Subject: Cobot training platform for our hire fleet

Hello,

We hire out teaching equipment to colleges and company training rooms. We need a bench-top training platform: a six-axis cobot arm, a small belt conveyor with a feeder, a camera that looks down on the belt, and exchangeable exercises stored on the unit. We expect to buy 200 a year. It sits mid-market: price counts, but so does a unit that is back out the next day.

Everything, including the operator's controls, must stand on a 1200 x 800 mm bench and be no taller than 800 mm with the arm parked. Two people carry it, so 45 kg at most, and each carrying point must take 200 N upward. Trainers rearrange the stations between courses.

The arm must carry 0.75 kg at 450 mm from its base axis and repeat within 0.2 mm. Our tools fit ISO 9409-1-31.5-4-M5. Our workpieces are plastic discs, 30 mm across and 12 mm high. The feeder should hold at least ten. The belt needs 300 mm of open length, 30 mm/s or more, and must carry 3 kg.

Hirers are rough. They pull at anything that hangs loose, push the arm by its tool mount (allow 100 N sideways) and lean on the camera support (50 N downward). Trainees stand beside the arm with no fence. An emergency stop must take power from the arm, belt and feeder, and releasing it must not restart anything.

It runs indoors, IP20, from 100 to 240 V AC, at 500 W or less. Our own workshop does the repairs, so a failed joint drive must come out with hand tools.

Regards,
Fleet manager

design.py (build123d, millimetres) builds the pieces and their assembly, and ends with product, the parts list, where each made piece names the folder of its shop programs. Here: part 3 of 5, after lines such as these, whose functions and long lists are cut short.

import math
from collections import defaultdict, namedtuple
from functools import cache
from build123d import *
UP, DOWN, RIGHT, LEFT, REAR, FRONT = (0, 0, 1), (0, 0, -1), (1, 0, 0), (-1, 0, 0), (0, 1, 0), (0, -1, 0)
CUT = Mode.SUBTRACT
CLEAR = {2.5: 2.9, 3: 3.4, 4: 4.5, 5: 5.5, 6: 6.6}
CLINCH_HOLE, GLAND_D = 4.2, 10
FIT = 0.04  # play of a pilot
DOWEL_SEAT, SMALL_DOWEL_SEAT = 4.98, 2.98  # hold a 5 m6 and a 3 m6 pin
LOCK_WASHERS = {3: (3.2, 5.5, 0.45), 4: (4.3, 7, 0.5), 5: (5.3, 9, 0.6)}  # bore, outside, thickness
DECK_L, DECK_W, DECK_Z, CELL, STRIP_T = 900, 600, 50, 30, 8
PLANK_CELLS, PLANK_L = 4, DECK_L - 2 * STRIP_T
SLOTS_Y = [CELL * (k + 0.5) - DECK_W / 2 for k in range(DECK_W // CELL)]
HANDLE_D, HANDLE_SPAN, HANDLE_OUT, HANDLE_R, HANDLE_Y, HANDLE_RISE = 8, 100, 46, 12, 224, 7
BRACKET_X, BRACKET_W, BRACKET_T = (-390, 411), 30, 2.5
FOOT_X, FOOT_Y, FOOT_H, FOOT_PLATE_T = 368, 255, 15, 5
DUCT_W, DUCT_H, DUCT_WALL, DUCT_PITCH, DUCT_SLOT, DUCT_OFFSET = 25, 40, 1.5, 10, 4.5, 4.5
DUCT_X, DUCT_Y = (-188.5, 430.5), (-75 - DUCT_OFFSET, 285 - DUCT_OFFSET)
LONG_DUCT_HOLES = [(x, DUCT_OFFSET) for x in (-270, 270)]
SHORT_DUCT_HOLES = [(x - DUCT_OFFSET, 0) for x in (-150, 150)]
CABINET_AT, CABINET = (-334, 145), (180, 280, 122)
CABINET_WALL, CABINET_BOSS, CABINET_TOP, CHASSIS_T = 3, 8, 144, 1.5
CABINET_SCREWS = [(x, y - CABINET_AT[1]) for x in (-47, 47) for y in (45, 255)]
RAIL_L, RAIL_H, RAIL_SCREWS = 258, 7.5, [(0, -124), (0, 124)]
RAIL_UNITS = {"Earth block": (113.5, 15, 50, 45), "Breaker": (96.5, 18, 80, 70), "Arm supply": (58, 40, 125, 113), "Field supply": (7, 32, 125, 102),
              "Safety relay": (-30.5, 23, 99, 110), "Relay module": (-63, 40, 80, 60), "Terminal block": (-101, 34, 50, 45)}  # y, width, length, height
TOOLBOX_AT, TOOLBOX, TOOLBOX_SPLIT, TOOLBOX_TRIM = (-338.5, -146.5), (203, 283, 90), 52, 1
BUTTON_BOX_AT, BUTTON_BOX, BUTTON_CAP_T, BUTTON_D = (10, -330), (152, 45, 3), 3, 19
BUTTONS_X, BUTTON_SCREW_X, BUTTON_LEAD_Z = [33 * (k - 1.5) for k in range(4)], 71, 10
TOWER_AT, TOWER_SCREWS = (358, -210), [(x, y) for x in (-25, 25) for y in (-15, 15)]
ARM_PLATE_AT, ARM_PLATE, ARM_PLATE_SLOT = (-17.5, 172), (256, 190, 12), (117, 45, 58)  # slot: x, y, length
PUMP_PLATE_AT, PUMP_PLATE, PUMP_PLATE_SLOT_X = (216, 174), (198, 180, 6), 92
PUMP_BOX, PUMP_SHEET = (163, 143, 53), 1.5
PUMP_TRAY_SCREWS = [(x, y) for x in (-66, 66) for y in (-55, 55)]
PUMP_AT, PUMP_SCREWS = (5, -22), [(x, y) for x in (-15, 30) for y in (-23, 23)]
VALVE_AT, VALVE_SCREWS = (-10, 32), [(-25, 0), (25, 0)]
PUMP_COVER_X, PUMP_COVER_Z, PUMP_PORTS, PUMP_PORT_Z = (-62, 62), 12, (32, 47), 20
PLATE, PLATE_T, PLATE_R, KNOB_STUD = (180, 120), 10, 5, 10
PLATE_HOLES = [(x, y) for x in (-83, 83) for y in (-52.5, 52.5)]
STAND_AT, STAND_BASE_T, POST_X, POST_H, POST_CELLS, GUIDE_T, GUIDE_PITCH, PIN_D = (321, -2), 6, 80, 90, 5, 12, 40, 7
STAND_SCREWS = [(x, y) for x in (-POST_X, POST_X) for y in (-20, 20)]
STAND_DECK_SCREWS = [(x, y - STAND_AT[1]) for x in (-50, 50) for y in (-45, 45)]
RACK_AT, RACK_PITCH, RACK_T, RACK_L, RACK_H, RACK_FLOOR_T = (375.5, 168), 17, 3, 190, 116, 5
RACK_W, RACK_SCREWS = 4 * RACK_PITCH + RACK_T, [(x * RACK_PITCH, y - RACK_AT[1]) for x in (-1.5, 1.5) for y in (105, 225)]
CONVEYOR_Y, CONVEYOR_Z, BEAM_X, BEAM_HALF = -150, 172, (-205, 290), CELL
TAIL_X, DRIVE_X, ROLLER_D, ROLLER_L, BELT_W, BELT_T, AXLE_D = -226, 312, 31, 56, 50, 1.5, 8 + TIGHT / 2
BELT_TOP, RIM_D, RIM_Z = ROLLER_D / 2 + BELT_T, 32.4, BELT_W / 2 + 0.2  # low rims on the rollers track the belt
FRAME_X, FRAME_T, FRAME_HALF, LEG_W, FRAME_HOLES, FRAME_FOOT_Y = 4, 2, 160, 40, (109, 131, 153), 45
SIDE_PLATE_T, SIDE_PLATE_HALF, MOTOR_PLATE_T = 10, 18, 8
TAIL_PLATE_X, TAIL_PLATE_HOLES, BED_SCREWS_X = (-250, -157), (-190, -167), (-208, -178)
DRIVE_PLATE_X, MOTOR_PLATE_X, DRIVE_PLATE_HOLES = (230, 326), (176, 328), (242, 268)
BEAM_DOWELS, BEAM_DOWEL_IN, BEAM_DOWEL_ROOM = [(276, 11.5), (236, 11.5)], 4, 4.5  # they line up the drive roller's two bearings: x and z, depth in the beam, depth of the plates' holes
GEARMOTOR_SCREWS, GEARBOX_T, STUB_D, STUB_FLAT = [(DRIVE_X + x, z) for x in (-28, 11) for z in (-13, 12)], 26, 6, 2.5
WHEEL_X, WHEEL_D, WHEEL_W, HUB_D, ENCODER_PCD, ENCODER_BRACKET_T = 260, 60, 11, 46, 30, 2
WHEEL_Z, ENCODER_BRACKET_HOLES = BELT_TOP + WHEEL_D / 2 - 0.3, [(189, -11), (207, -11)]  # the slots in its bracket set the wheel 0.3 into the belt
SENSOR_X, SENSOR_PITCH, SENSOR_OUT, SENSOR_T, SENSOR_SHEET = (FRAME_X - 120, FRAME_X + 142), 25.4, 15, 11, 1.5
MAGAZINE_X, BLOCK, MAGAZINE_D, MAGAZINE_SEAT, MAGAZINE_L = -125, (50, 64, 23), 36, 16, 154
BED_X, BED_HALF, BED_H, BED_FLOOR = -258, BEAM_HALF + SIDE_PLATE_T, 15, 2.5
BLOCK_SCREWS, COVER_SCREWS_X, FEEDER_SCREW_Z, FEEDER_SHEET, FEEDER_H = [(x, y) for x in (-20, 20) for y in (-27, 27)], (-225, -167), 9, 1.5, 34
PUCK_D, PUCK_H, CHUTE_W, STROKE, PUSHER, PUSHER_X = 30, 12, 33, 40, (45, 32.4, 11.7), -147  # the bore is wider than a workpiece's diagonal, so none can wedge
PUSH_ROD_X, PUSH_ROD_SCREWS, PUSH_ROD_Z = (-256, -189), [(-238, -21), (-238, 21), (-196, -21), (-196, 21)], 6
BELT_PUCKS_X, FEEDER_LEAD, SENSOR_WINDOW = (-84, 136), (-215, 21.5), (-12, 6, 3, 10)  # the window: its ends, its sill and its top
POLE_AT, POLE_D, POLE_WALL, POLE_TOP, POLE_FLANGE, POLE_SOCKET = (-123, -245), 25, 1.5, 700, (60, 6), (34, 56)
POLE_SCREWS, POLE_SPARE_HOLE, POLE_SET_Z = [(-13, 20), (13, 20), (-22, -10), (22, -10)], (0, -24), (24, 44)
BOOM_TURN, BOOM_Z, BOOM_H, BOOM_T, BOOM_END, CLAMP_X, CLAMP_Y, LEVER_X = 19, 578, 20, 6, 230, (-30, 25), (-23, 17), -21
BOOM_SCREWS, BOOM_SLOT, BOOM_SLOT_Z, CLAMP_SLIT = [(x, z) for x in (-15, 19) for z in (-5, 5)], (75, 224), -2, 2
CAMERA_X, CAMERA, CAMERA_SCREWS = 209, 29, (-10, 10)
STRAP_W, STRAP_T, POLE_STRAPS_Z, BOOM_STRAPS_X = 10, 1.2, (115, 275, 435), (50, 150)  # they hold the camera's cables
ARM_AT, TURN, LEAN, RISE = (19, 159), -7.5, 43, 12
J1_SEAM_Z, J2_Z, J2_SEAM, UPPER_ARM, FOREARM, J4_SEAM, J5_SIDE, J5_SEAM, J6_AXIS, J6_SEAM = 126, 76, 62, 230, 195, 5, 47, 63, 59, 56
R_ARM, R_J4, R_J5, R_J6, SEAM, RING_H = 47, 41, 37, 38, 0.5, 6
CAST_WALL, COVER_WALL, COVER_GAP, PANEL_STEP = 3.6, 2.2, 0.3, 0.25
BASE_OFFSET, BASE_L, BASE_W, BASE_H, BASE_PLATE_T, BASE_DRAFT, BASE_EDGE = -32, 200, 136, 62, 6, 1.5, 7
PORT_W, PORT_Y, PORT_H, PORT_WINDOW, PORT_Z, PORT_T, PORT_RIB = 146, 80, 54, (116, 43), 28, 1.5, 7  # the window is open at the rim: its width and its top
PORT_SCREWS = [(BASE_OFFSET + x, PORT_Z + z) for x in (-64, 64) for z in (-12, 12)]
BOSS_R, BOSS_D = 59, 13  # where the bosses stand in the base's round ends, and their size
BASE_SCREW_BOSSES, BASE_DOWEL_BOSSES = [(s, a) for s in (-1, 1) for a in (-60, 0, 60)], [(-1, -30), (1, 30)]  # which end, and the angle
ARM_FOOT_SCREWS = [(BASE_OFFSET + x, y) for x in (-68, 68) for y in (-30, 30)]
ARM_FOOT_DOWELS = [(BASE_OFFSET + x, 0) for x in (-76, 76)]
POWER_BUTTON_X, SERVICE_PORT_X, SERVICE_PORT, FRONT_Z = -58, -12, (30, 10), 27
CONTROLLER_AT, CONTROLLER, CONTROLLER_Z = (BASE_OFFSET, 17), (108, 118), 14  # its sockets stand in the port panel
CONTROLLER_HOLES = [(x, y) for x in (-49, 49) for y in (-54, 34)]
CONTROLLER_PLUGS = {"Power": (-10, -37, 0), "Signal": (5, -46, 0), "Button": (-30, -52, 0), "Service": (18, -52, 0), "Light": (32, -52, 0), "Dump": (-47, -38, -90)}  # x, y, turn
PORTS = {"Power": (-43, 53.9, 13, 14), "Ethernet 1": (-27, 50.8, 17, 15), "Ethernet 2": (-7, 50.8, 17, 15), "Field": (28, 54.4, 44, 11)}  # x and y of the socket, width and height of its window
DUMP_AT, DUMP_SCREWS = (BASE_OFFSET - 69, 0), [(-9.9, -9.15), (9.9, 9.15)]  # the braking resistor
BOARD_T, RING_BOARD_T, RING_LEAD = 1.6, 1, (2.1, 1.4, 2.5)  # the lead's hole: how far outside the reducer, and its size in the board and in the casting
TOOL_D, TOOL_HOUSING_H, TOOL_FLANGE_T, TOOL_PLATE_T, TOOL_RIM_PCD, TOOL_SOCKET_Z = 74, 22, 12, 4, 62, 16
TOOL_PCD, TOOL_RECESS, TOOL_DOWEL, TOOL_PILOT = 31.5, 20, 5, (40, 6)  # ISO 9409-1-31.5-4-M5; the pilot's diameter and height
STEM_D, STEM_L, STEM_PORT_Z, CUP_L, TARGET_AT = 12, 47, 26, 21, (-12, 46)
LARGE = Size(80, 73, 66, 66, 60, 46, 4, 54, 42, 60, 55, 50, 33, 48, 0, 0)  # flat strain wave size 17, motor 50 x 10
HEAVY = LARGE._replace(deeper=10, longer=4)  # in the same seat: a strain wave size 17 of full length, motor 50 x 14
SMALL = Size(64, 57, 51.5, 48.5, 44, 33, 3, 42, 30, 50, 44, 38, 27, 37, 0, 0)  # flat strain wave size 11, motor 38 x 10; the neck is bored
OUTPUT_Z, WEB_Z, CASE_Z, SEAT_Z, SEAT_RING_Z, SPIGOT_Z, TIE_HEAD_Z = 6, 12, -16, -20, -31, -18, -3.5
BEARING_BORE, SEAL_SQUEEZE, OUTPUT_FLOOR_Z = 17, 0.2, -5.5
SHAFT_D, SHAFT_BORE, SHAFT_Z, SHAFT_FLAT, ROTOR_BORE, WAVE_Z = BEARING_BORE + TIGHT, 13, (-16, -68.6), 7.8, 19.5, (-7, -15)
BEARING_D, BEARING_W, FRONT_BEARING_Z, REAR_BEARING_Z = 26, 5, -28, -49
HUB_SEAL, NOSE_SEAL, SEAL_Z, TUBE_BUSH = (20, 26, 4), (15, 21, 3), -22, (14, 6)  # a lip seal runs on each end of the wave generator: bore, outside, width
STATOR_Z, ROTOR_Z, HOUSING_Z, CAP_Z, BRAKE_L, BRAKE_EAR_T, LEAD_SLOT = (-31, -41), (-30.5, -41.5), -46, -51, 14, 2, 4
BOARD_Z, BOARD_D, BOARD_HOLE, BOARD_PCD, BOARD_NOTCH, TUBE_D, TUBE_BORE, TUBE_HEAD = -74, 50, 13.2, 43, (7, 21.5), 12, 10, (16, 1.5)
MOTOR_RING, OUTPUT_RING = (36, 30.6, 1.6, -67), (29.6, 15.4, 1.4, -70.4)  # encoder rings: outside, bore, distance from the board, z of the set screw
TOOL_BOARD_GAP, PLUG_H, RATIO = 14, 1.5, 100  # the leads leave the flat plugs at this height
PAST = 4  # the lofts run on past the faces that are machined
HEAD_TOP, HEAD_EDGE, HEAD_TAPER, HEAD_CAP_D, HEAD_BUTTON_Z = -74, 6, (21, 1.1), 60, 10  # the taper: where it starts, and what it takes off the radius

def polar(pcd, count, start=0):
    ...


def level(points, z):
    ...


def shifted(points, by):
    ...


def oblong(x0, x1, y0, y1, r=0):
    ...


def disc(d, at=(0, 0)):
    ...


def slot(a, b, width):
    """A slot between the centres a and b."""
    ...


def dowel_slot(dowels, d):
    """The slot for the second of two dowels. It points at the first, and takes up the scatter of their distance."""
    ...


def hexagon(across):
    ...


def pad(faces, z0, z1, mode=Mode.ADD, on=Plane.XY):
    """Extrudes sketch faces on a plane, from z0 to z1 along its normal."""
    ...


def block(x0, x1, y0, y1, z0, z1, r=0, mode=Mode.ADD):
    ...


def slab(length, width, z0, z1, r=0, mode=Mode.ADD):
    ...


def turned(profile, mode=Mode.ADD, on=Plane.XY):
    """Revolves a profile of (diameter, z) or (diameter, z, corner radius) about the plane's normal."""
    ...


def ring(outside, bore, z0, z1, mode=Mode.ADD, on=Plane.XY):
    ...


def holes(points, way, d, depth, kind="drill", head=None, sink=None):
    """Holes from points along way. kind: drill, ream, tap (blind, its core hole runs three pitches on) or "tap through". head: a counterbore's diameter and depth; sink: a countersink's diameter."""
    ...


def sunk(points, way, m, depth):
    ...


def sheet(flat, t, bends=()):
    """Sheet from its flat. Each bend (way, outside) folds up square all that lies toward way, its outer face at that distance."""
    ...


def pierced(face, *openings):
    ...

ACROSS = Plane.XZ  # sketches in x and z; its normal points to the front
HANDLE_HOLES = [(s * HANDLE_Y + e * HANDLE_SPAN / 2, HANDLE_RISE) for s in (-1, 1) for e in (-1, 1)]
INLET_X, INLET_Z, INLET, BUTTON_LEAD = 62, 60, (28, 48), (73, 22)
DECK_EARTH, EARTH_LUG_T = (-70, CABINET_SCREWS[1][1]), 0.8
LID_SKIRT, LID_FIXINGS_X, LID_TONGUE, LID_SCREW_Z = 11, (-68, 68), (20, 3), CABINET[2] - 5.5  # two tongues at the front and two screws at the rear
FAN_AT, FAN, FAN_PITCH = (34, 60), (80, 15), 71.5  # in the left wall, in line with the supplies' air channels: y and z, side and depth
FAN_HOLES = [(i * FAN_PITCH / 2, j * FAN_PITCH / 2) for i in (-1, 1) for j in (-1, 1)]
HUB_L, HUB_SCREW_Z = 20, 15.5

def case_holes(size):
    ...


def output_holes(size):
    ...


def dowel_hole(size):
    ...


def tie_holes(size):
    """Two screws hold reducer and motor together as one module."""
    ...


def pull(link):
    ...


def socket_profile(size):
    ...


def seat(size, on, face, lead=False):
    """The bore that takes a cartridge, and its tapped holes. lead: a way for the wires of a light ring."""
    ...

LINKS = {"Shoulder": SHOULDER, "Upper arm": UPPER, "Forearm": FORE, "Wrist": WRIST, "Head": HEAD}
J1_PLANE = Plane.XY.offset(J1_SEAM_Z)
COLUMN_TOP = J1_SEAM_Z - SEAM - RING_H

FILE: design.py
def oval(inset=0):
    half = (BASE_L - BASE_W) / 2
    return slot((BASE_OFFSET - half, 0), (BASE_OFFSET + half, 0), BASE_W - 2 * inset)


def port_bay(inset, rear):
    return oblong(BASE_OFFSET - PORT_W / 2 + inset, BASE_OFFSET + PORT_W / 2 - inset, 0, rear - inset, 7 - inset)


def in_base(bosses, r=BOSS_R):
    return [(BASE_OFFSET + s * ((BASE_L - BASE_W) / 2 + r * math.cos(math.radians(a))), r * math.sin(math.radians(a))) for s, a in bosses]


BASE_SCREWS, BASE_DOWELS = in_base(BASE_SCREW_BOSSES), in_base(BASE_DOWEL_BOSSES)


def base_body(wall, z0, z1):
    """The outside of the base from z0 to z1, or the room a wall inside it. The rear wall is counted from the milled port face."""
    grown = (BASE_PLATE_T - z0) * math.tan(math.radians(BASE_DRAFT))
    with BuildPart() as part:
        extrude(Plane.XY.offset(z0).from_local_coords(oval(wall - grown)), BASE_H - wall - z0, taper=BASE_DRAFT)
        chamfer(part.edges().group_by(Axis.Z)[-1], BASE_EDGE - wall / 2)
        fillet([e for e in part.edges() if e.bounding_box().size.Z < 0.01 and e.center().Z > PORT_H / 2], 4)
        extrude(Plane.XY.offset(z0).from_local_coords(port_bay(wall - grown, PORT_FACE_Y if wall else PORT_Y)), PORT_H - 4 - wall - z0, taper=BASE_DRAFT)
        d, foot = 2 * (R_ARM - wall), BASE_H - wall
        lean = lambda z: 2 * (COLUMN_TOP - z) * math.tan(math.radians(1.1))
        turned([(0, foot - 2), (d + 16, foot - 2), (d + 16, foot), (d + lean(foot), foot, 6), (d + lean(z1), z1), (0, z1)])
    return part.part

def base_room(z0):
    with BuildPart() as part:
        add(base_body(CAST_WALL, z0, J1_SEAM_Z + SEAT_RING_Z))
        for bosses, top in ((BASE_SCREW_BOSSES, BASE_H), (BASE_DOWEL_BOSSES, BASE_SCREW_Z)):  # each screw goes down a closed well
            pad([slot(a, b, BOSS_D) for a, b in zip(in_base(bosses), in_base(bosses, BASE_W / 2 + 3))], z0, top, CUT)
        pad([oblong(BASE_OFFSET + s * 66 - 7, BASE_OFFSET + s * 66 + 7, PORT_FACE_Y - PORT_RIB, PORT_Y, 2) for s in (-1, 1)], z0, PORT_H, CUT)  # ribs for the port panel's screws
        ring(LARGE.neck, 0, BASE_H, COLUMN_TOP + PAST)
    return part.part


BASE_SCREW_Z, BASE_DOWEL_ROOM, PORT_FACE_Y, FRONT_FACE_Y = 17, 5.5, PORT_Y - 3, 1 - BASE_W / 2


@cache
def make_base_shell():
    with BuildPart() as part:
        add(base_body(0, BASE_PLATE_T, COLUMN_TOP))
        add(base_room(BASE_PLATE_T - 1), mode=CUT)
        seat(LARGE, J1_PLANE, COLUMN_TOP - J1_SEAM_Z, True)
        block(BASE_OFFSET - PORT_W, BASE_OFFSET + PORT_W, PORT_FACE_Y, PORT_Y + 1, 0, PORT_H, mode=CUT)
        pad(port_window(), -PORT_Y, 6 - PORT_FACE_Y, CUT, ACROSS)
        pad(service_slot(), BASE_W / 2 - 8, BASE_W / 2, CUT, ACROSS)
        holes(level(BASE_SCREWS, BASE_PLATE_T), UP, CLEAR[4], BASE_SCREW_Z - BASE_PLATE_T)
        holes(level(BASE_DOWELS[:1], BASE_PLATE_T), UP, 5, BASE_DOWEL_ROOM, "ream")
        pad(dowel_slot(BASE_DOWELS, 5), BASE_PLATE_T, BASE_PLATE_T + BASE_DOWEL_ROOM, CUT)
        holes(level(BASE_SCREWS, BASE_H), DOWN, 8, BASE_H - BASE_SCREW_Z, "spot face")
        holes([(x, PORT_FACE_Y, z) for x, z in PORT_SCREWS], FRONT, 3, PORT_RIB + 1, "tap through")
        holes([(POWER_BUTTON_X, -BASE_W / 2, FRONT_Z)], REAR, 12, 6, "tap through", head=(16, 1))
    return part.part


def port_window():
    width, top = PORT_WINDOW
    return oblong(BASE_OFFSET - width / 2, BASE_OFFSET + width / 2, 0, top, 4.5)


def service_slot(play=0):
    half = (SERVICE_PORT[0] - SERVICE_PORT[1]) / 2
    return slot((SERVICE_PORT_X - half, FRONT_Z), (SERVICE_PORT_X + half, FRONT_Z), SERVICE_PORT[1] - play)


@cache
def make_service_port():
    with BuildPart() as part:
        pad(service_slot(0.1), BASE_W / 2 - 14, BASE_W / 2 - 1, on=ACROSS)
        pad([oblong(SERVICE_PORT_X - 1, SERVICE_PORT_X + 11, FRONT_Z - 2.4, FRONT_Z + 2.4), disc(5, (SERVICE_PORT_X - 8, FRONT_Z))], BASE_W / 2 - 10, BASE_W / 2, CUT, ACROSS)
    return part.part


@cache
def make_base_plate():
    with BuildPart() as part:
        bay = oblong(BASE_OFFSET - PORT_W / 2, BASE_OFFSET + PORT_W / 2, 0, PORT_FACE_Y, 7)
        sheet(oval().fuse(bay).clean().faces()[0], BASE_PLATE_T)
        holes(level(BASE_SCREWS, BASE_PLATE_T), DOWN, 4, BASE_PLATE_T, "tap through")
        holes(level(shifted(CONTROLLER_HOLES, CONTROLLER_AT) + shifted(DUMP_SCREWS, DUMP_AT), BASE_PLATE_T), DOWN, 3, BASE_PLATE_T, "tap through")
        holes(level(ARM_FOOT_SCREWS, BASE_PLATE_T), DOWN, 6, BASE_PLATE_T, "tap through")
        holes(level(ARM_FOOT_DOWELS + BASE_DOWELS, BASE_PLATE_T), DOWN, DOWEL_SEAT, BASE_PLATE_T, "ream")
    return part.part


@cache
def make_dump_resistor():
    """In a finned aluminium case, which gives its heat to the base plate."""
    with BuildPart() as part:
        slab(14, 28, 0, 14, 1)
        pad([oblong(s * 5.5, s * 7, z, z + 1.2) for s in (-1, 1) for z in (5, 8, 11)], -14, 14, CUT, ACROSS)
        pad([oblong(0, 1.36 * x, y - 4.5, y + 4.5, 1) for x, y in DUMP_SCREWS], 0, 2)
        pad(disc(2, (0, 7)), -23, 23, on=ACROSS)
        holes(level(DUMP_SCREWS, 2), DOWN, 3.2, 2)
    return part.part


AIR_INLET = (BASE_OFFSET + 44, PORT_Z + 7)


@cache
def make_port_panel():
    """Lies in x and y, y upward."""
    floor = CONTROLLER_Z + BOARD_T - 0.5
    with BuildPart() as part:
        ports = [oblong(BASE_OFFSET + x - w / 2, BASE_OFFSET + x + w / 2, floor, floor + h, 0.8) for x, _, w, h in PORTS.values()]
        sheet(pierced(oblong(BASE_OFFSET - 69, BASE_OFFSET + 69, 3, PORT_WINDOW[1] + 4, 3), *ports, disc(GLAND_D + 0.3, AIR_INLET), *(disc(CLEAR[3], p) for p in PORT_SCREWS)), PORT_T)
    return part.part


@cache
def make_air_union():
    """Its origin lies in the face of the panel; a tube plugs into each end."""
    with BuildPart() as part:
        pad(hexagon(13), 0, 3)
        turned([(0, 6), (8, 6), (8, 3), (GLAND_D, 3), (GLAND_D, -18), (8, -18), (8, -21), (0, -21)])
        turned([(0, 6), (4, 6), (4, -6), (2.6, -6), (2.6, -9), (4, -9), (4, -21), (0, -21)], CUT)
    return part.part


@cache
def make_controller_board(pegs=True):
    with BuildPart() as part:
        slab(*CONTROLLER, 0, BOARD_T, 3)
        holes(level(CONTROLLER_HOLES, BOARD_T), DOWN, 3.2, BOARD_T)
        if pegs:  # those of the sockets
            holes(level([p for n in (1, 2) for p in shifted([(-5.7, -0.25), (5.7, -0.25)], PORTS[f"Ethernet {n}"])] + shifted([(0, 1.75)], PORTS["Power"]), BOARD_T), DOWN, 3.2, BOARD_T)
            holes(level(shifted([(0, -0.35)], CONTROLLER_PLUGS["Power"]), BOARD_T), DOWN, 3, BOARD_T)
    return part.part


@cache
def make_tool_housing():
    """Here and below, z runs from the rim toward the work, and +x to the arm's rear."""
    with BuildPart() as part:
        turned([*socket_profile(SMALL)[2:-1], (20, OUTPUT_Z), (20, WEB_Z), (52, WEB_Z), (52, TOOL_HOUSING_H - 0.4), (52.8, TOOL_HOUSING_H), (TOOL_D - 1, TOOL_HOUSING_H), (TOOL_D, TOOL_HOUSING_H - 0.5), (TOOL_D, 0), (SMALL.case + 1, 0)])
        holes(level(dowel_hole(SMALL), OUTPUT_Z), UP, SMALL_DOWEL_SEAT, 4, "ream")
        holes(level(output_holes(SMALL), OUTPUT_Z), UP, CLEAR[3], WEB_Z - OUTPUT_Z)
        holes(level(polar(TOOL_RIM_PCD, 4, 45), TOOL_HOUSING_H), DOWN, 3, 7, "tap")
        holes([(-TOOL_D / 2, 0, TOOL_SOCKET_Z)], RIGHT, 8, 12, "tap through", head=(11, 1))
        holes([(0, -TOOL_D / 2, TOOL_SOCKET_Z)], REAR, 5, 12)  # air tube
    return part.part


@cache
def make_tool_socket():
    with BuildPart() as part:
        turned([(0, -12), (8, -12), (8, 0), (10.5, 0), (10.5, 3), (8, 3), (8, 9), (5.5, 9), (5.5, 3), (0, 3)])
    return part.part


@cache
def make_tool_flange():
    t, (pilot, height) = TOOL_FLANGE_T, TOOL_PILOT
    rim = t - height
    with BuildPart() as part:
        turned([(0, -1.5), (51.2, -1.5), (52 - FIT, -1.1), (52 - FIT, 0), (TOOL_D - 1, 0), (TOOL_D, 0.5), (TOOL_D, rim - 1), (TOOL_D - 2, rim), (pilot, rim), (pilot, t - 0.5), (pilot - 1, t),
                (TOOL_RECESS + 0.8, t), (TOOL_RECESS, t - 0.4), (TOOL_RECESS, t - 5), (0, t - 5)])
        sunk(level(polar(TOOL_RIM_PCD, 4, 45), rim), DOWN, 3, rim)
        holes(level(polar(TOOL_PCD, 4, 45), t), DOWN, 5, t + 1.5, "tap through")
        holes([(TOOL_PCD / 2, 0, t)], DOWN, TOOL_DOWEL, t + 1.5, "ream")
    return part.part


@cache
def make_tool_plate():
    """Carries the suction stem, and a calibration target on its arm."""
    with BuildPart() as part:
        sheet(disc(62).fuse(slot((0, 0), TARGET_AT, 38)).clean().faces()[0], TOOL_PLATE_T)
        holes(level(polar(TOOL_PCD, 4, 45), TOOL_PLATE_T), DOWN, CLEAR[5], TOOL_PLATE_T)
        holes([(TOOL_PCD / 2, 0, TOOL_PLATE_T)], DOWN, DOWEL_SEAT, TOOL_PLATE_T, "ream")
        holes([(0, 0, TOOL_PLATE_T)], DOWN, CLEAR[5], TOOL_PLATE_T)
        holes(level(shifted(polar(28, 3, 45), TARGET_AT), TOOL_PLATE_T), DOWN, 2.5, TOOL_PLATE_T)
    return part.part


@cache
def make_suction_stem():
    with BuildPart() as part:
        turned([(0, 0), (STEM_D - 0.6, 0), (STEM_D, 0.3), (STEM_D, STEM_L - 1), (STEM_D - 2, STEM_L), (0, STEM_L)])
        holes([(0, 0, 0)], UP, 5, 10, "tap")
        holes([(0, 0, STEM_L)], DOWN, 5, 7, "tap")
        holes([(0, 0, STEM_L)], DOWN, 3, STEM_L - STEM_PORT_Z + 1)
        holes([(0, -STEM_D / 2, STEM_PORT_Z)], REAR, 5, 5, "tap", head=(8, 1.6))
    return part.part


@cache
def make_air_fitting():
    with BuildPart() as part:
        turned([(2, -3), (5, -3), (5, 0), (7.6, 0), (7.6, 3), (9, 3), (9, 15), (6, 15), (6, 18), (11, 18), (11, 20), (4, 20), (4, 8), (2, 8)])
        pad(pierced(hexagon(10), disc(8)), 3, 12)
    return part.part


@cache
def make_cup_nipple():
    with BuildPart() as part:
        pad(hexagon(8), 0, 3)
        turned([(0, -5), (5, -5), (5, 3), (4.6, 3), (4.6, 7), (6, 7), (4.4, 10), (0, 10)])
        ring(2.5, 0, -5, 10, CUT)
    return part.part


@cache
def make_suction_cup():
    """Its bore is stretched over the nipple's barb."""
    with BuildPart() as part:
        turned([(4.4, 3), (9, 3), (9, 14), (6, 16), (10, CUP_L), (9, CUP_L), (2.5, 16), (2.5, 10), (4.2, 10), (5.8, 7), (4.4, 7)])
    return part.part


# ---------------------------------------------------------------- where each piece goes, in the order of assembly

COPIES = defaultdict(list)  # piece: its copies' places
BODIES = defaultdict(list, frame=[])
JOINS = []
SCREW_NAMES = {"ISO4762": "Cap screw", "ISO7380": "Button screw", "ISO10642": "Countersunk screw", "ISO4026": "Set screw"}
SCREWS = {}


def xyz(vector):
    return [round(v, 3) + 0.0 for v in Vector(vector)]


def facing(point, z, x=None):
    return Location(Plane(origin=point, x_dir=x, z_dir=z) if x else Plane(origin=point, z_dir=z))


def copy(piece, place, body="frame"):
    COPIES[piece].append(place)
    BODIES[body].append(f"{piece}-{len(COPIES[piece])}")
    return BODIES[body][-1]


def join(a, b, how):
    JOINS.append([a, b, how])


class Bench:
    """A sub-assembly with a frame of its own. It notes its pieces' places and the steps that put them together."""

    def __init__(self, name, frame=Location(), body="frame"):
        self.name, self.frame, self.body, self.steps = name, frame, body, []

    def point(self, p):
        return (self.frame * Pos(*p)).position

    def way(self, direction):
        return self.point(direction) - self.frame.position

    def step(self, names, way, travel):
        """way: the side that they come from, or a list of moves from their place outward."""
        how = {"path": [xyz(self.way(move)) for move in way]} if isinstance(way, list) else {"from": xyz(self.way(way)), "travel": travel}
        self.steps.append({"put": names, **(how if self.steps else {})})
        return names

    def put(self, piece, *places, way=UP, travel=60, body=None):
        names = self.step([copy(piece, self.frame * at, body or self.body) for at in places or [Location()]], way, travel)
        return names[0] if len(names) == 1 else names

    def unit(self, *parts, way=UP, travel=60):
        """The parts of a bought unit, as (piece, place, body), in one step."""
        return self.step([copy(piece, self.frame * at, body or self.body) for piece, at, body in parts], way, travel)

    def screw(self, standard, m, length, points, way=UP, travel=60, body=None, locked=False):
        """locked: each carries a captive lock washer, as it clamps too little metal to stay tight by its own stretch."""
        name = f"{SCREW_NAMES[standard]} M{m}x{length}"
        SCREWS[name] = standard, m, length
        if not locked:
            return self.put(name, *(facing(p, way) for p in points), way=way, travel=travel, body=body)
        for p in points:
            pair = Bench(f"{name} {len(COPIES[name]) + 1} with washer", self.frame * facing(p, way), body or self.body)
            pair.put(name, Pos(0, 0, LOCK_WASHERS[m][2]))
            pair.put(f"Lock washer M{m}", way=DOWN, travel=length + 5)
            self.take(pair, way, travel)

    def clinch(self, sheet_piece, points, way):
        for nut in self.put("Clinch nut", *(facing(p, way) for p in points), way=way, travel=10):
            join(nut, sheet_piece, "press")

    def take(self, other, way=UP, travel=150):
        self.steps.append({"group": other.name, "steps": other.steps})
        first = len(self.steps) == 1
        self.step(["@" + other.name], way, travel)
        if first:
            self.steps[-1] = {"put": ["@" + other.name]}


DECK_NUTS = []


def bolt_down(bench, points, head_z, length, standard="ISO4762", travel=60, locked=False):
    """M5 screws from a bench's frame into slot nuts in the top of the deck."""
    DECK_NUTS.extend(copy("Slot nut", Pos(bench.point((x, y, 0)).X, bench.point((x, y, 0)).Y, DECK_Z)) for x, y in points)
    main.screw(standard, 5, length, [bench.point((x, y, head_z)) for x, y in points], travel=travel, locked=locked)


main = Bench("platform")
SIDES = (-1, 1)
UNDER = Rot(180, 0, 0)

# Deck
deck = Bench("deck", Pos(0, 0, DECK_Z - CELL / 2))
for k in range(DECK_W // (PLANK_CELLS * CELL)):
    deck.put("Deck plank", Pos(0, PLANK_CELLS * CELL * (k + 0.5) - DECK_W / 2, 0))
FEET = [(i * FOOT_X, j * FOOT_Y) for i in SIDES for j in SIDES]
FOOT_SCREWS = [(x, y + s * CELL) for x, y in FEET for s in SIDES]
DECK_NUTS += [copy("Slot nut", deck.frame * Pos(x, y, -CELL / 2) * UNDER) for x, y in FOOT_SCREWS]
DECK_NUTS += [copy("Slot nut", deck.frame * facing((x, s * DECK_W / 2, 0), (0, s, 0), RIGHT)) for x in BRACKET_X for s in SIDES]
deck.step(DECK_NUTS, RIGHT, DECK_L)
for s in SIDES:
    end = Bench(f"deck end {(s + 3) // 2}", deck.frame * facing((s * PLANK_L / 2, 0, 0), (s, 0, 0), (0, s, 0)))
    end.put("End strip")
    end.put("Handle", *(Pos(y * HANDLE_Y, HANDLE_RISE, STRIP_T) for y in SIDES))
    end.screw("ISO10642", 4, 16, level(HANDLE_HOLES, 0), DOWN)
    deck.take(end, (s, 0, 0))
    deck.screw("ISO10642", 6, 20, [(s * DECK_L / 2, y, 0) for y in SLOTS_Y], (s, 0, 0), 25)
deck.put("Foot plate", *(Pos(x, y, -CELL / 2 - FOOT_PLATE_T) for x, y in FEET), way=DOWN)
deck.screw("ISO4762", 5, 12, level(FOOT_SCREWS, -CELL / 2 - FOOT_PLATE_T), DOWN)
deck.put("Rubber foot", *(Pos(x, y, CELL / 2 - DECK_Z) for x, y in FEET), way=DOWN)
deck.screw("ISO4762", 5, 12, level(FEET, -CELL / 2 - FOOT_PLATE_T - 7), DOWN)
for s in SIDES:
    deck.put("Bench bracket", *(Pos(x, s * DECK_W / 2, CELL / 2 - DECK_Z) * Rot(0, 0, 90 + 90 * s) for x in BRACKET_X), way=(0, s, 0))
    deck.screw("ISO7380", 5, 10, [(x, s * (DECK_W / 2 + BRACKET_T), 0) for x in BRACKET_X], (0, s, 0), locked=True)
main.steps = deck.steps

# Ducts
DUCTS = [("Long", Pos(sum(DUCT_X) / 2, y, DECK_Z), LONG_DUCT_HOLES) for y in DUCT_Y]
DUCTS += [("Short", Pos(x, sum(DUCT_Y) / 2, DECK_Z) * Rot(0, 0, -90 * s), [(s * u, v) for u, v in SHORT_DUCT_HOLES]) for x, s in zip(DUCT_X, SIDES)]
for kind, at, fixings in DUCTS:
    duct = main.put(f"{kind} duct", at)
    bolt_down(Bench(kind, at), fixings, DUCT_WALL, 8, "ISO7380")
    join(main.put(f"{kind} duct lid", at), duct, "snap")

# Electrical box
cabinet = Bench("electrical box", Pos(*CABINET_AT, DECK_Z))
RAIL_Z = CABINET_BOSS + CHASSIS_T
cabinet.steps = main.steps
box = cabinet.put("Electrical box")
fan = Bench("fan", cabinet.frame * facing((CABINET_WALL - CABINET[0] / 2, *FAN_AT), RIGHT, REAR))
fan.steps = main.steps
fan.put("Fan", travel=30)
fan.screw("ISO7380", 4, 25, level(FAN_HOLES, -CABINET_WALL), DOWN, 40)
fan.put("Nut", *(Pos(x, y, FAN[1]) for x, y in FAN_HOLES), travel=20)
chassis = Bench("chassis", cabinet.frame * Pos(0, 0, RAIL_Z))
chassis.clinch(chassis.put("Chassis plate", Pos(0, 0, -CHASSIS_T)), level(RAIL_SCREWS, -CHASSIS_T), DOWN)
rail = chassis.put("Rail")
chassis.screw("ISO7380", 3, 6, level(RAIL_SCREWS, 1), locked=True)
for name, (y, *_) in RAIL_UNITS.items():
    join(chassis.put(name, Pos(0, y, 0), travel=130), rail, "snap")
main.take(chassis, travel=160)
bolt_down(cabinet, CABINET_SCREWS, RAIL_Z, 16, travel=150)
INLET_AT = facing((INLET_X, CABINET[1] / 2, INLET_Z), REAR, RIGHT)
inlet = cabinet.put("Mains inlet", INLET_AT, way=REAR)
join(inlet, box, "snap")
join(cabinet.put("Inlet boot", INLET_AT, way=[(0, -12, 0), (0, 0, 100)]), inlet, "press")
cabinet.put("Cable gland", facing((BUTTON_LEAD[0], CABINET[1] / 2, BUTTON_LEAD[1]), REAR), way=REAR)
cabinet.put("Gland nut", facing((BUTTON_LEAD[0], CABINET[1] / 2 - CABINET_WALL, BUTTON_LEAD[1]), REAR), way=FRONT, travel=12)
deck_lug = cabinet.frame * Pos(*DECK_EARTH, 0)
main.put("Deck lug", deck_lug, travel=150)
bolt_down(cabinet, [DECK_EARTH], EARTH_LUG_T, 8, "ISO7380", 150)
cabinet.put("Electrical lid", way=[(0, -3, 0), (0, 0, 60)])  # its tongues are hooked in, then its rear is lowered
main.steps[-1]["turn"] = {"at": xyz(cabinet.point((0, -CABINET[1] / 2, CABINET[2] - LID_SKIRT + LID_TONGUE[1]))), "axis": list(RIGHT), "angle": 2.6}
cabinet.screw("ISO7380", 4, 16, [(x, CABINET[1] / 2 + 5, LID_SCREW_Z) for x in LID_FIXINGS_X], REAR)

# Toolbox
toolbox = Bench("toolbox", Pos(*TOOLBOX_AT, DECK_Z))
toolbox.steps = main.steps
CORNERS = [Pos(0, 0, TOOLBOX[2] / 2) * flip * Pos(i * TOOLBOX[0] / 2, j * TOOLBOX[1] / 2, TOOLBOX_TRIM - TOOLBOX[2] / 2) * Rot(0, 0, turn) for flip in (Rot(), UNDER) for i, j, turn in ((-1, -1, 0), (1, -1, 90), (1, 1, 180), (-1, 1, 270))]
case = toolbox.unit(("Toolbox tray", Location(), None), ("Toolbox foam", Location(), None), ("Toolbox lid", Pos(0, 0, TOOLBOX[2]) * UNDER, None), *(("Toolbox corner", at, None) for at in CORNERS),
                    *(("Toolbox latch", facing((TOOLBOX[0] / 2, s * 85, TOOLBOX_SPLIT), RIGHT, REAR), None) for s in SIDES), ("Toolbox handle", facing((TOOLBOX[0] / 2, 0, TOOLBOX_SPLIT - 7), RIGHT, REAR), None), travel=120)
for corner, plank in zip(case[3:7], (1, 1, 3, 3)):
    join(corner, f"Deck plank-{plank}", "rests")

# Air pump
pump = Bench("air pump", Pos(*PUMP_PLATE_AT, DECK_Z + PUMP_PLATE[2]))
pump.put("Pump plate", Pos(0, 0, -PUMP_PLATE[2]))
tray = Bench("pump tray", pump.frame)
tray_sheet = tray.put("Pump tray")
for s in SIDES:
    tray.clinch(tray_sheet, [(x, s * (PUMP_BOX[1] / 2 - 2 * PUMP_SHEET), PUMP_COVER_Z) for x in PUMP_COVER_X], (0, -s, 0))
pump.take(tray)
pump.screw("ISO4762", 3, 6, level(PUMP_TRAY_SCREWS, PUMP_SHEET), locked=True)
pump.put("Air pump", Pos(*PUMP_AT, PUMP_SHEET))
pump.put("Air valve", Pos(*VALVE_AT, PUMP_SHEET))
pump.screw("ISO4762", 3, 10, level(shifted(PUMP_SCREWS, PUMP_AT) + shifted(VALVE_SCREWS, VALVE_AT), PUMP_SHEET + 3))
pump.put("Grommet", *(facing((-PUMP_BOX[0] / 2, y, PUMP_PORT_Z), LEFT) for y in PUMP_PORTS), way=LEFT)
pump.put("Pump cover", Pos(0, 0, PUMP_BOX[2]) * UNDER)
for s in SIDES:
    pump.screw("ISO7380", 3, 6, [(x, s * PUMP_BOX[1] / 2, PUMP_COVER_Z) for x in PUMP_COVER_X], (0, s, 0), locked=True)
main.take(pump)
bolt_down(pump, [(s * PUMP_PLATE_SLOT_X, y - PUMP_PLATE_AT[1]) for s in SIDES for y in (135, 195)], 0, 12)

# Rack with three task plates
rack = Bench("rack", Pos(*RACK_AT, DECK_Z))
floor = rack.put("Rack floor")
rack.put("Rack sleeve", *(Pos(x, y, 0) for x, y in RACK_SCREWS), travel=20)
ends = rack.put("Rack end", *(facing((0, s * RACK_L / 2, RACK_FLOOR_T), (0, -s, 0), (s, 0, 0)) for s in SIDES))
walls = rack.put("Rack wall", *(facing((RACK_PITCH * k - RACK_W / 2, 0, RACK_FLOOR_T), RIGHT, REAR) for k in range(5)), travel=130)
for panel in ends + walls:
    join(panel, floor, "glue")
for wall in walls:
    for end in ends:
        join(wall, end, "glue")
main.take(rack)
bolt_down(rack, RACK_SCREWS, RACK_FLOOR_T, 12, "ISO10642", 130)
for k, name in enumerate(("Path plate", "Inspection plate", "Phone plate")):
    plate = Bench(name.lower(), rack.frame * facing((RACK_PITCH * (k - 0.5) - PLATE_T / 2, 0, RACK_FLOOR_T + PLATE[1] / 2), RIGHT, REAR))
    join(plate.put(name), floor, "rests")
    plate.put("Plate knob", facing((0, PLATE[1] / 2, PLATE_T / 2), REAR), way=REAR)
    main.take(plate)

# Stand with the guide plate
stand = Bench("stand", Pos(*STAND_AT, DECK_Z))
GUIDE_Z = STAND_BASE_T + POST_H
stand.put("Stand base")
stand.put("Stand post", *(Pos(s * POST_X, 0, STAND_BASE_T + POST_H / 2) * Rot(0, 90, 0) for s in SIDES))
stand.screw("ISO10642", 5, 16, level(STAND_SCREWS, 0), DOWN)
main.take(stand)
bolt_down(stand, STAND_DECK_SCREWS, STAND_BASE_T, 12)
stand.steps = main.steps
stand.put("Guide plate", Pos(0, 0, GUIDE_Z))
stand.screw("ISO4762", 5, 16, level(STAND_SCREWS, GUIDE_Z + GUIDE_T - 5.5))
stand.put("Locating pin", *(Pos(x, y, GUIDE_Z + GUIDE_T) for x, y in PLATE_HOLES))


def beside(y):
    """The frame of a plate that stands along the conveyor, with its face z = 0 at y."""
    return facing((0, y, 0), FRONT, RIGHT)


def bearing(bench, name, at, inner, outer, **how):
    return bench.unit((f"{name} inner ring", at, inner), (f"{name} outer ring", at, outer), **how)


# Conveyor
conveyor = Bench("conveyor", Pos(0, CONVEYOR_Y, CONVEYOR_Z))
beam = conveyor.put("Conveyor beam", Pos(sum(BEAM_X) / 2, 0, 0))
for s in SIDES:
    for dowel in conveyor.put("Conveyor dowel", *(facing((x, s * (BEAM_HALF - BEAM_DOWEL_IN), z), (0, s, 0)) for x, z in BEAM_DOWELS), way=(0, s, 0), travel=20):
        join(dowel, beam, "press")
join(conveyor.put("Slider tape"), beam, "glue")
FRAME_SCREWS_X = [FRAME_X + s * x for x in FRAME_HOLES for s in SIDES]
conveyor.put("Slot nut", *(facing((x, s * BEAM_HALF, 0), (0, s, 0), RIGHT) for x in (*TAIL_PLATE_HOLES, *FRAME_SCREWS_X, *DRIVE_PLATE_HOLES) for s in SIDES), way=RIGHT, travel=520)
conveyor.put("Drive plate", beside(BEAM_HALF + SIDE_PLATE_T), way=REAR)
conveyor.screw("ISO10642", 5, 16, [(x, BEAM_HALF + SIDE_PLATE_T, 0) for x in DRIVE_PLATE_HOLES], REAR)
conveyor.put("Tail plate", beside(BEAM_HALF + SIDE_PLATE_T), way=REAR)
conveyor.screw("ISO4762", 5, 16, [(x, BEAM_HALF + SIDE_PLATE_T, 0) for x in TAIL_PLATE_HOLES], REAR)
driver = Bench("drive roller", conveyor.frame * Pos(DRIVE_X, 0, 0) * beside(0), "drive roller")
drive_roller = driver.put("Drive roller")
driver_bearings = [bearing(driver, "Roller bearing", Pos(0, 0, s * (BEAM_HALF + BEARING_W / 2) - BEARING_W / 2), None, "frame", way=(0, 0, s)) for s in SIDES]
for inner, _ in driver_bearings:
    join(inner, drive_roller, "press")
join(driver_bearings[0][1], "Drive plate-1", "press")  # the other outer ring floats in the motor plate
conveyor.take(driver, FRONT, 100)
idler = Bench("tail roller", conveyor.frame * Pos(TAIL_X, 0, 0) * beside(0))
axle = idler.put("Tail axle")
tail_roller = idler.put("Tail roller", travel=80, body="tail roller")
for s in SIDES:
    inner, outer = bearing(idler, "Roller bearing", Pos(0, 0, s * (ROLLER_L - BEARING_W) / 2 - BEARING_W / 2), None, "tail roller", way=(0, 0, s))
    join(inner, axle, "press")
    join(outer, tail_roller, "press")
conveyor.take(idler, FRONT, 100)
conveyor.put("Belt", way=FRONT, travel=90)
conveyor.put("Tail plate", beside(-BEAM_HALF), way=FRONT)
conveyor.screw("ISO4762", 5, 16, [(x, -BEAM_HALF - SIDE_PLATE_T, 0) for x in TAIL_PLATE_HOLES], FRONT)
conveyor.screw("ISO4762", 3, 30, [(TAIL_PLATE_X[0], s * (BEAM_HALF + SIDE_PLATE_T / 2), 0) for s in SIDES], LEFT)
conveyor.put("Motor plate", beside(-BEAM_HALF), way=FRONT)
MOTOR_Y = -BEAM_HALF - MOTOR_PLATE_T
conveyor.screw("ISO10642", 5, 16, [(x, MOTOR_Y, 0) for x in DRIVE_PLATE_HOLES], FRONT)
gearmotor = conveyor.unit(("Gearmotor", Pos(DRIVE_X, 0, 0) * beside(MOTOR_Y), None), ("Gearmotor output", Pos(DRIVE_X, 0, 0) * beside(MOTOR_Y), "drive roller"), way=FRONT)
conveyor.screw("ISO4762", 3, 30, [(x, MOTOR_Y - GEARBOX_T + 3, z) for x, z in GEARMOTOR_SCREWS], FRONT)
for s in SIDES:
    conveyor.put("Side frame", facing((FRAME_X, s * BEAM_HALF, 0), (0, s, 0), (-s, 0, 0)), way=(0, s, 0))
FRAME_Y = BEAM_HALF + FRAME_T
SENSOR_SCREWS_X = [x for x in FRAME_SCREWS_X if any(abs(x - at) < 12 for at in SENSOR_X)]
conveyor.screw("ISO4762", 5, 10, [(x, FRAME_Y, 0) for x in FRAME_SCREWS_X], REAR, locked=True)
conveyor.screw("ISO4762", 5, 10, [(x, -FRAME_Y, 0) for x in FRAME_SCREWS_X if x not in SENSOR_SCREWS_X], FRONT, locked=True)

meter = Bench("measuring wheel", conveyor.frame * beside(MOTOR_Y))
ENCODER_AT, WHEEL_AT = Pos(WHEEL_X, WHEEL_Z, ENCODER_BRACKET_T), Pos(WHEEL_X, WHEEL_Z, -HUB_L - 2)
meter.put("Encoder bracket")
meter.unit(("Belt encoder", ENCODER_AT, None), ("Belt encoder shaft", ENCODER_AT, "measuring wheel"))
meter.screw("ISO7380", 3, 8, level(shifted(polar(ENCODER_PCD, 3, 60), (WHEEL_X, WHEEL_Z)), 0), DOWN)
meter.body = "measuring wheel"
hub = meter.put("Wheel hub", WHEEL_AT, way=DOWN)
join(meter.put("Wheel tyre", WHEEL_AT, way=DOWN), hub, "glue")
meter.screw("ISO4026", 3, 6, [(WHEEL_AT * Pos(STUB_FLAT + 6, 0, HUB_SCREW_Z)).position], RIGHT)
conveyor.take(meter, [(0, 0, 3), (0, -90, 0)])
conveyor.screw("ISO4762", 4, 8, [(x, MOTOR_Y - ENCODER_BRACKET_T, z) for x, z in ENCODER_BRACKET_HOLES], FRONT, locked=True)

feeder = Bench("feeder", conveyor.frame * Pos(0, 0, SIDE_PLATE_HALF))
feeder.steps = conveyor.steps
feeder.put("Feeder bed")
feeder.screw("ISO4762", 4, 16, [(x, s * (BEAM_HALF + SIDE_PLATE_T / 2), BED_H - 6) for x in BED_SCREWS_X for s in SIDES])
ram = Bench("push rod", feeder.frame * Pos(0, 0, BED_FLOOR))
push_rod = ram.unit(("Push rod case", Location(), None), ("Push rod", Location(), "pusher"))

pusher = ram.put("Pusher", Pos(PUSHER_X, 0, 0), way=RIGHT, body="pusher")
feeder.take(ram)
feeder.screw("ISO4762", 3, 8, level(PUSH_ROD_SCREWS, BED_H + 2))
socket_block = feeder.put("Magazine block", Pos(MAGAZINE_X, 0, BED_H))
feeder.screw("ISO4762", 3, 25, level(shifted(BLOCK_SCREWS, (MAGAZINE_X, 0)), BED_H + BLOCK[2] - 5))
join(feeder.put("Magazine tube", Pos(MAGAZINE_X, 0, BED_H + BLOCK[2] - MAGAZINE_SEAT)), socket_block, "glue")
feeder.put("Feeder cover", Pos(0, 0, FEEDER_H) * UNDER)
feeder.put("Grommet", facing((FEEDER_LEAD[0], BED_HALF + FEEDER_SHEET, FEEDER_LEAD[1]), REAR), way=REAR)
for s in SIDES:
    feeder.screw("ISO4762", 4, 8, [(x, s * (BED_HALF + FEEDER_SHEET), FEEDER_SCREW_Z) for x in COVER_SCREWS_X], (0, s, 0), locked=True)
main.take(conveyor, travel=200)
bolt_down(conveyor, [(FRAME_X + i * (FRAME_HALF - LEG_W / 2), j * FRAME_FOOT_Y) for i in SIDES for j in SIDES], DECK_Z + FRAME_T - CONVEYOR_Z, 10, "ISO7380", 200, locked=True)

# The sensors stand over the front feet, so they go on once these are screwed down
conveyor.steps = main.steps
for k, x in enumerate(SENSOR_X, 1):
    shelf = Bench(f"sensor bracket {k}", conveyor.frame * Pos(x, 0, 0) * beside(-FRAME_Y))
    shelf.clinch(shelf.put("Sensor bracket"), [(s * SENSOR_PITCH / 2, SIDE_PLATE_HALF - SENSOR_SHEET, SENSOR_OUT) for s in SIDES], FRONT)
    conveyor.take(shelf, FRONT, 60)
conveyor.screw("ISO4762", 5, 10, [(x, -FRAME_Y - SENSOR_SHEET, 0) for x in SENSOR_SCREWS_X], FRONT, locked=True)
conveyor.put("Part sensor", *(Pos(x, -FRAME_Y - SENSOR_OUT, SIDE_PLATE_HALF) for x in SENSOR_X))
conveyor.screw("ISO4762", 3, 12, [(x + s * SENSOR_PITCH / 2, -FRAME_Y - SENSOR_OUT, SIDE_PLATE_HALF + SENSOR_T - 3) for x in SENSOR_X for s in SIDES])

# Workpieces: a stack in the magazine, on the pusher, and two on the belt
for k, colour in enumerate(["Yellow"] * 4 + ["Blue"] * 4 + ["Red"] * 4):
    main.put(f"{colour} workpiece", ram.frame * Pos(MAGAZINE_X, 0, PUSHER[2] + k * PUCK_H), travel=180)
for piece in main.put("Yellow workpiece", *(conveyor.frame * Pos(x, 0, BELT_TOP) for x in BELT_PUCKS_X)):
    join(piece, "Belt-1", "rests")

# Signal tower and button box
tower = Bench("tower", Pos(*TOWER_AT, DECK_Z))
main.put("Tower foot", tower.frame)
bolt_down(tower, TOWER_SCREWS, 4, 12)
for name in ("stem", "body", "lens"):
    main.put(f"Tower {name}", tower.frame)
buttons = Bench("button box", Pos(*BUTTON_BOX_AT, 0))
buttons.put("Button tube")
buttons.put("Push button", *(Pos(x, 0, BUTTON_BOX[1]) for x in BUTTONS_X[:3]))
buttons.put("Stop button", Pos(BUTTONS_X[3], 0, BUTTON_BOX[1]))
buttons.put("Cable gland", facing((0, BUTTON_BOX[1] / 2, BUTTON_LEAD_Z), REAR), way=REAR)
for s in SIDES:
    buttons.put("Button cap", Pos(s * BUTTON_BOX[0] / 2, 0, 0) * Rot(0, 0, 90 - 90 * s), way=(s, 0, 0))
buttons.put("Tapping screw", *(facing((s * BUTTON_SCREW_X, BUTTON_BOX[1] / 2, BUTTON_BOX[1] / 2), REAR) for s in SIDES), way=REAR)
main.take(buttons, FRONT)
BUTTON_BOX_PIECES = [name for step in buttons.steps for name in step["put"]]


Cartridge = namedtuple("Cartridge", "joint driven size motor wave output board_top")
CLASSES, TOOL_BOARD_Z = {LARGE: "Arm", HEAVY: "Shoulder", SMALL: "Wrist"}, BOARD_Z - BOARD_T - TOOL_BOARD_GAP


def cartridge(n, size, frame, link_frame, fixed, driven):
    """Builds joint n aside: motor, reducer, brake, encoders and drive on one hollow axis. Screws free the board, the rings, the brake and the reducer."""
    tag, rotor = CLASSES[size], f"rotor {n}"
    shared, shaft_name, tube_name = ("Arm", "Shoulder rotor shaft", "Shoulder wire tube") if size == HEAVY else (tag, "Rotor shaft", "Wire tube")
    joint, out, back = Bench(f"joint {n}", frame, fixed), frame.inverse() * link_frame, size.deeper + size.longer
    front, rear = Pos(0, 0, -size.deeper), Pos(0, 0, -back)
    housing = joint.put(f"{tag} motor housing")
    join(joint.put("Shaft seal", front * Pos(0, 0, SEAL_Z)), housing, "press")
    stator = joint.put(f"{tag} stator", front, way=DOWN)
    join(stator, housing, "glue")
    spindle = Bench(f"rotor {n}", frame, rotor)
    shaft = spindle.put(shaft_name, front)
    magnets = spindle.put(f"{tag} rotor", front, way=DOWN)
    join(magnets, shaft, "glue")
    first = bearing(spindle, "Rotor bearing", front * Pos(0, 0, FRONT_BEARING_Z), rotor, fixed)
    second = bearing(spindle, "Rotor bearing", rear * Pos(0, 0, REAR_BEARING_Z), rotor, fixed, way=DOWN)
    bush = spindle.put("Tube bush", rear, way=DOWN)
    joint.take(spindle, DOWN, 80)
    for inner, outer in ((first[0], shaft), (second[0], shaft), (first[1], housing), (bush, shaft)):
        join(inner, outer, "press")
    joint.put("Wave spring", rear * Pos(0, 0, REAR_BEARING_Z - 0.5), way=DOWN)
    join(second[1], joint.put(f"{shared} end cap", rear, way=DOWN), "glue")
    joint.screw("ISO4762", 2.5, 10, level(polar(size.cap_pcd, 3, 60), CAP_Z - back), DOWN)
    joint.unit((f"{shared} brake", rear, fixed), (f"{shared} brake disc", rear, rotor), way=DOWN)
    joint.put("Board spacer", *(rear * Pos(x, y, CAP_Z - BRAKE_EAR_T) * UNDER for x, y in polar(BOARD_PCD, 3)), way=DOWN)
    joint.put("Motor magnet", rear, way=DOWN, body=rotor)
    joint.screw("ISO4026", 2, 6, [(-SHAFT_D / 2 - 6, 0, MOTOR_RING[3] - back)], LEFT, 30, rotor)
    wave = joint.put(f"{tag} wave generator", body=rotor)
    join(wave, shaft, "glue")
    joint.put(f"{shared} O-ring", Pos(0, 0, CASE_Z - 0.4))
    gear = Bench(f"reducer {n}", frame, driven)
    _, output = gear.unit((f"{tag} reducer case", Location(), fixed), (f"{tag} reducer output", out, driven))
    join(gear.put("Inner seal", Pos(0, 0, OUTPUT_FLOOR_Z + NOSE_SEAL[2]) * UNDER, way=DOWN), output, "press")
    joint.take(gear, travel=60)
    joint.screw("ISO4762", 2.5, 16, level(tie_holes(size), TIE_HEAD_Z))
    join(joint.put(tube_name, travel=110, body=driven), output, "glue")
    joint.put("Output magnet", rear, way=DOWN, body=driven)
    joint.screw("ISO4026", 2, 6, [(-TUBE_D / 2 - 6, 0, OUTPUT_RING[3] - back)], LEFT, 30, driven)
    joint.put("Drive board", rear * Pos(0, 0, BOARD_Z) * UNDER, way=DOWN)
    top = BOARD_Z - BOARD_T - back
    if driven == "tool":
        joint.put("Tool board spacer", *(Pos(x, y, top) * UNDER for x, y in polar(BOARD_PCD, 3)), way=DOWN)
    else:
        joint.screw("ISO4762", 2.5, 6, level(polar(BOARD_PCD, 3), top), DOWN)
    AXES.append(Cartridge(joint, driven, size, [stator, magnets], wave, output, top))
    return joint


def light_ring(bench, tag, seat_piece):
    join(bench.put(f"{tag} ring board", Pos(0, 0, -SEAM - RING_H), travel=30), seat_piece, "glue")
    join(bench.put(f"{tag} light ring", Pos(0, 0, -SEAM - RING_H), travel=30), seat_piece, "glue")


def close_base():
    """With J1 in the shell, the controller is plugged on leads long enough to lie beside it, and goes in from below on the base plate."""
    floor = Bench("base plate", base.frame)
    plate = floor.put("Base plate")
    for dowel in floor.put("Dowel", *(Pos(x, y, BASE_PLATE_T - 5) for x, y in BASE_DOWELS)):
        join(dowel, plate, "press")
    floor.put("Dump resistor", Pos(*DUMP_AT, BASE_PLATE_T))
    floor.screw("ISO4762", 3, 6, level(shifted(DUMP_SCREWS, DUMP_AT), BASE_PLATE_T + 2))
    floor.put("Controller spacer", *(Pos(x, y, BASE_PLATE_T) for x, y in shifted(CONTROLLER_HOLES, CONTROLLER_AT)))
    floor.put("Controller board", Pos(*CONTROLLER_AT, CONTROLLER_Z))
    floor.screw("ISO4762", 3, 6, level(shifted(CONTROLLER_HOLES, CONTROLLER_AT), CONTROLLER_Z + BOARD_T))
    base.take(floor, DOWN, 60)
    base.screw("ISO4762", 4, 16, level(BASE_SCREWS, BASE_SCREW_Z), travel=70)
    panel = Bench("port panel", base.frame)
    panel.put("Port panel", beside(PORT_FACE_Y + PORT_T))
    panel.put("Air union", facing((AIR_INLET[0], PORT_FACE_Y + PORT_T, AIR_INLET[1]), REAR, RIGHT), way=REAR)
    panel.put("Gland nut", facing((AIR_INLET[0], PORT_FACE_Y, AIR_INLET[1]), REAR, RIGHT), way=FRONT)
    base.take(panel, REAR, 60)
    base.screw("ISO7380", 3, 8, [(x, PORT_FACE_Y + PORT_T, z) for x, z in PORT_SCREWS], REAR)


# Arm: base
AXES = []
base = Bench("arm", Pos(*ARM_AT, DECK_Z + ARM_PLATE[2]))
holder = base.put("Base shell")
base.put("Power button", facing((POWER_BUTTON_X, FRONT_FACE_Y, FRONT_Z), FRONT), way=FRONT)
join(base.put("Service port", way=FRONT), holder, "glue")

# Arm: each joint slides into the link before it, clocked so that its inlet plugs face the leads that come, and the next link is bolted to its output
POSE, CLOCKING = [TURN, 180 - LEAN, RISE - LEAN - 90, RISE, 90, 0], [0, 180, 0, 0, 180, 180]
seat_frame, fixed, LIMBS = base.frame * Location(J1_PLANE), "frame", []
for n, ((name, link), size) in enumerate(zip([*LINKS.items(), ("Tool housing", None)], [LARGE, HEAVY, LARGE, SMALL, SMALL, SMALL]), 1):
    driven = name.lower() if link else "tool"
    link_frame = seat_frame * Rot(0, 0, POSE[n - 1])
    mount, limb_bench = Bench(name, seat_frame, fixed), Bench(name, link_frame, driven)
    mount.steps = limb_bench.steps = base.steps
    if n in (1, 6):
        light_ring(mount, "Base" if n == 1 else "Head", holder)
    mount.take(cartridge(n, size, seat_frame * Rot(0, 0, CLOCKING[n - 1]), link_frame, fixed, driven), travel=110)
    mount.screw("ISO4762", 3, 25, level(case_holes(size), 0), travel=40)
    if n == 1:
        close_base()
    pinned = Bench(f"{name.lower()} with dowel", link_frame, driven)  # its dowel is pressed in aside, so no press force goes through the reducer's bearing
    holder = pinned.put(name)
    join(pinned.put("Joint dowel", Pos(*dowel_hole(size)[0], OUTPUT_Z - 4), way=DOWN, travel=20), holder, "press")
    limb_bench.take(pinned, travel=30)
    limb_bench.screw("ISO4762", size.screw, 12, level(output_holes(size), WEB_Z), travel=130 if link else 30)
    LIMBS.append(limb_bench)
    if link:
        seat_frame, fixed = link_frame * Location(link.seat), driven
last = Bench("tool board", AXES[5].joint.frame, "head")
last.steps = base.steps
last.put("Tool board", Pos(0, 0, TOOL_BOARD_Z) * UNDER, way=DOWN)
last.screw("ISO4762", 2.5, 6, level(polar(BOARD_PCD, 3), TOOL_BOARD_Z - BOARD_T), DOWN)

# Suction tool
tool = LIMBS[5]
FLANGE_Z = TOOL_HOUSING_H + TOOL_FLANGE_T
STEM_Z = FLANGE_Z + TOOL_PLATE_T
TOOL_POINT = tool.point((0, 0, STEM_Z + STEM_L + CUP_L))
tool.put("Tool socket", facing((1 - TOOL_D / 2, 0, TOOL_SOCKET_Z), LEFT), way=LEFT, travel=30)
tool.put("Tool flange", Pos(0, 0, TOOL_HOUSING_H), travel=30)
tool.screw("ISO10642", 3, 12, level(polar(TOOL_RIM_PCD, 4, 45), FLANGE_Z - TOOL_PILOT[1]), travel=30)
holder = Bench("suction tool", tool.frame, "tool")
plate = holder.put("Tool plate", Pos(0, 0, FLANGE_Z))
join(holder.put("Dowel", Pos(TOOL_PCD / 2, 0, STEM_Z - 10), way=DOWN), plate, "press")
holder.put("Suction stem", Pos(0, 0, STEM_Z))
holder.screw("ISO7380", 5, 12, [(0, 0, FLANGE_Z)], DOWN)
tool.take(holder, travel=30)
tool.screw("ISO7380", 5, 10, level(polar(TOOL_PCD, 4, 45), STEM_Z), travel=30)
tool.put("Air fitting", facing((0, 1.6 - STEM_D / 2, STEM_Z + STEM_PORT_Z), FRONT), way=FRONT, travel=30)
nipple = tool.put("Cup nipple", Pos(0, 0, STEM_Z + STEM_L), travel=30)
join(tool.put("Suction cup", Pos(0, 0, STEM_Z + STEM_L), travel=30), nipple, "snap")

for dowel in base.put("Dowel", *(Pos(x, y, BASE_PLATE_T - 10) for x, y in ARM_FOOT_DOWELS), way=DOWN):
    join(dowel, "Base plate-1", "press")
base.put("Arm plate", Pos(ARM_PLATE_AT[0] - ARM_AT[0], ARM_PLATE_AT[1] - ARM_AT[1], -ARM_PLATE[2]), way=DOWN)
base.screw("ISO4762", 6, 12, level(ARM_FOOT_SCREWS, 6 - ARM_PLATE[2]), DOWN)
main.take(base, travel=200)
bolt_down(Bench("arm plate", Pos(*ARM_PLATE_AT, DECK_Z)), [(s * ARM_PLATE_SLOT[0], y - ARM_PLATE_AT[1]) for s in SIDES for y in (135, 225)], ARM_PLATE[2] / 2, 12)

# Covers go on once the arm stands on the deck and is wired
for limb_bench in LIMBS[:-1]:
    limb_bench.steps = main.steps
    cover = limb_bench.put(f"{limb_bench.name} cover", way=tuple(pull(LINKS[limb_bench.name])), travel=110)
    join(cover, f"{limb_bench.name}-1", "snap")
crown = Bench("head cap", LIMBS[4].frame * facing((HEAD_TOP + 1, 0, J6_AXIS), LEFT, REAR), "head")
join(crown.put("Head cap"), cover, "glue")
crown.put("Guide button", Pos(0, -HEAD_BUTTON_Z, 1.5))
crown.put("Guide button nut", Pos(0, -HEAD_BUTTON_Z, -2), way=DOWN)
LIMBS[4].take(crown, LEFT, 40)

# Camera stand
pole = Bench("camera stand", Pos(*POLE_AT, DECK_Z))
pole.steps = main.steps
pole.put("Pole foot")
bolt_down(pole, POLE_SCREWS, POLE_FLANGE[1], 12, "ISO7380")
upright = pole.put("Pole", Pos(0, 0, POLE_FLANGE[1]), travel=80)
pole.screw("ISO4026", 4, 4, [(0, POLE_D / 2 + 4, z) for z in POLE_SET_Z], REAR, 12)
for strap in pole.put("Pole strap", *(Pos(0, 0, z) for z in POLE_STRAPS_Z), travel=560):
    join(strap, upright, "clamp")
boom = Bench("boom", Pos(*POLE_AT, BOOM_Z) * Rot(0, 0, BOOM_TURN))
BOOM_Y = CLAMP_Y[1] + BOOM_T
join(boom.put("Pole clamp"), upright, "clamp")
boom.put("Clamp lever", Pos(LEVER_X, 0, 0) * beside(CLAMP_Y[0]), way=FRONT)
boom.put("Boom", beside(BOOM_Y), way=REAR)
boom.screw("ISO7380", 4, 12, [(x, BOOM_Y, z) for x, z in BOOM_SCREWS], REAR)
for strap in boom.put("Boom strap", *(Pos(x, 0, 0) for x in BOOM_STRAPS_X), way=RIGHT, travel=190):
    join(strap, "Boom-1", "glue")
camera = boom.put("Camera", Pos(CAMERA_X, CLAMP_Y[1], BOOM_SLOT_Z), way=FRONT)
boom.screw("ISO7380", 3, 10, [(CAMERA_X + x, BOOM_Y, BOOM_SLOT_Z) for x in CAMERA_SCREWS], REAR)
boom.put("Lens", Pos(CAMERA_X, CLAMP_Y[1] - CAMERA / 2, BOOM_SLOT_Z - 21), way=DOWN)
main.take(boom, travel=220)


# ---------------------------------------------------------------- cables

CABLES = []
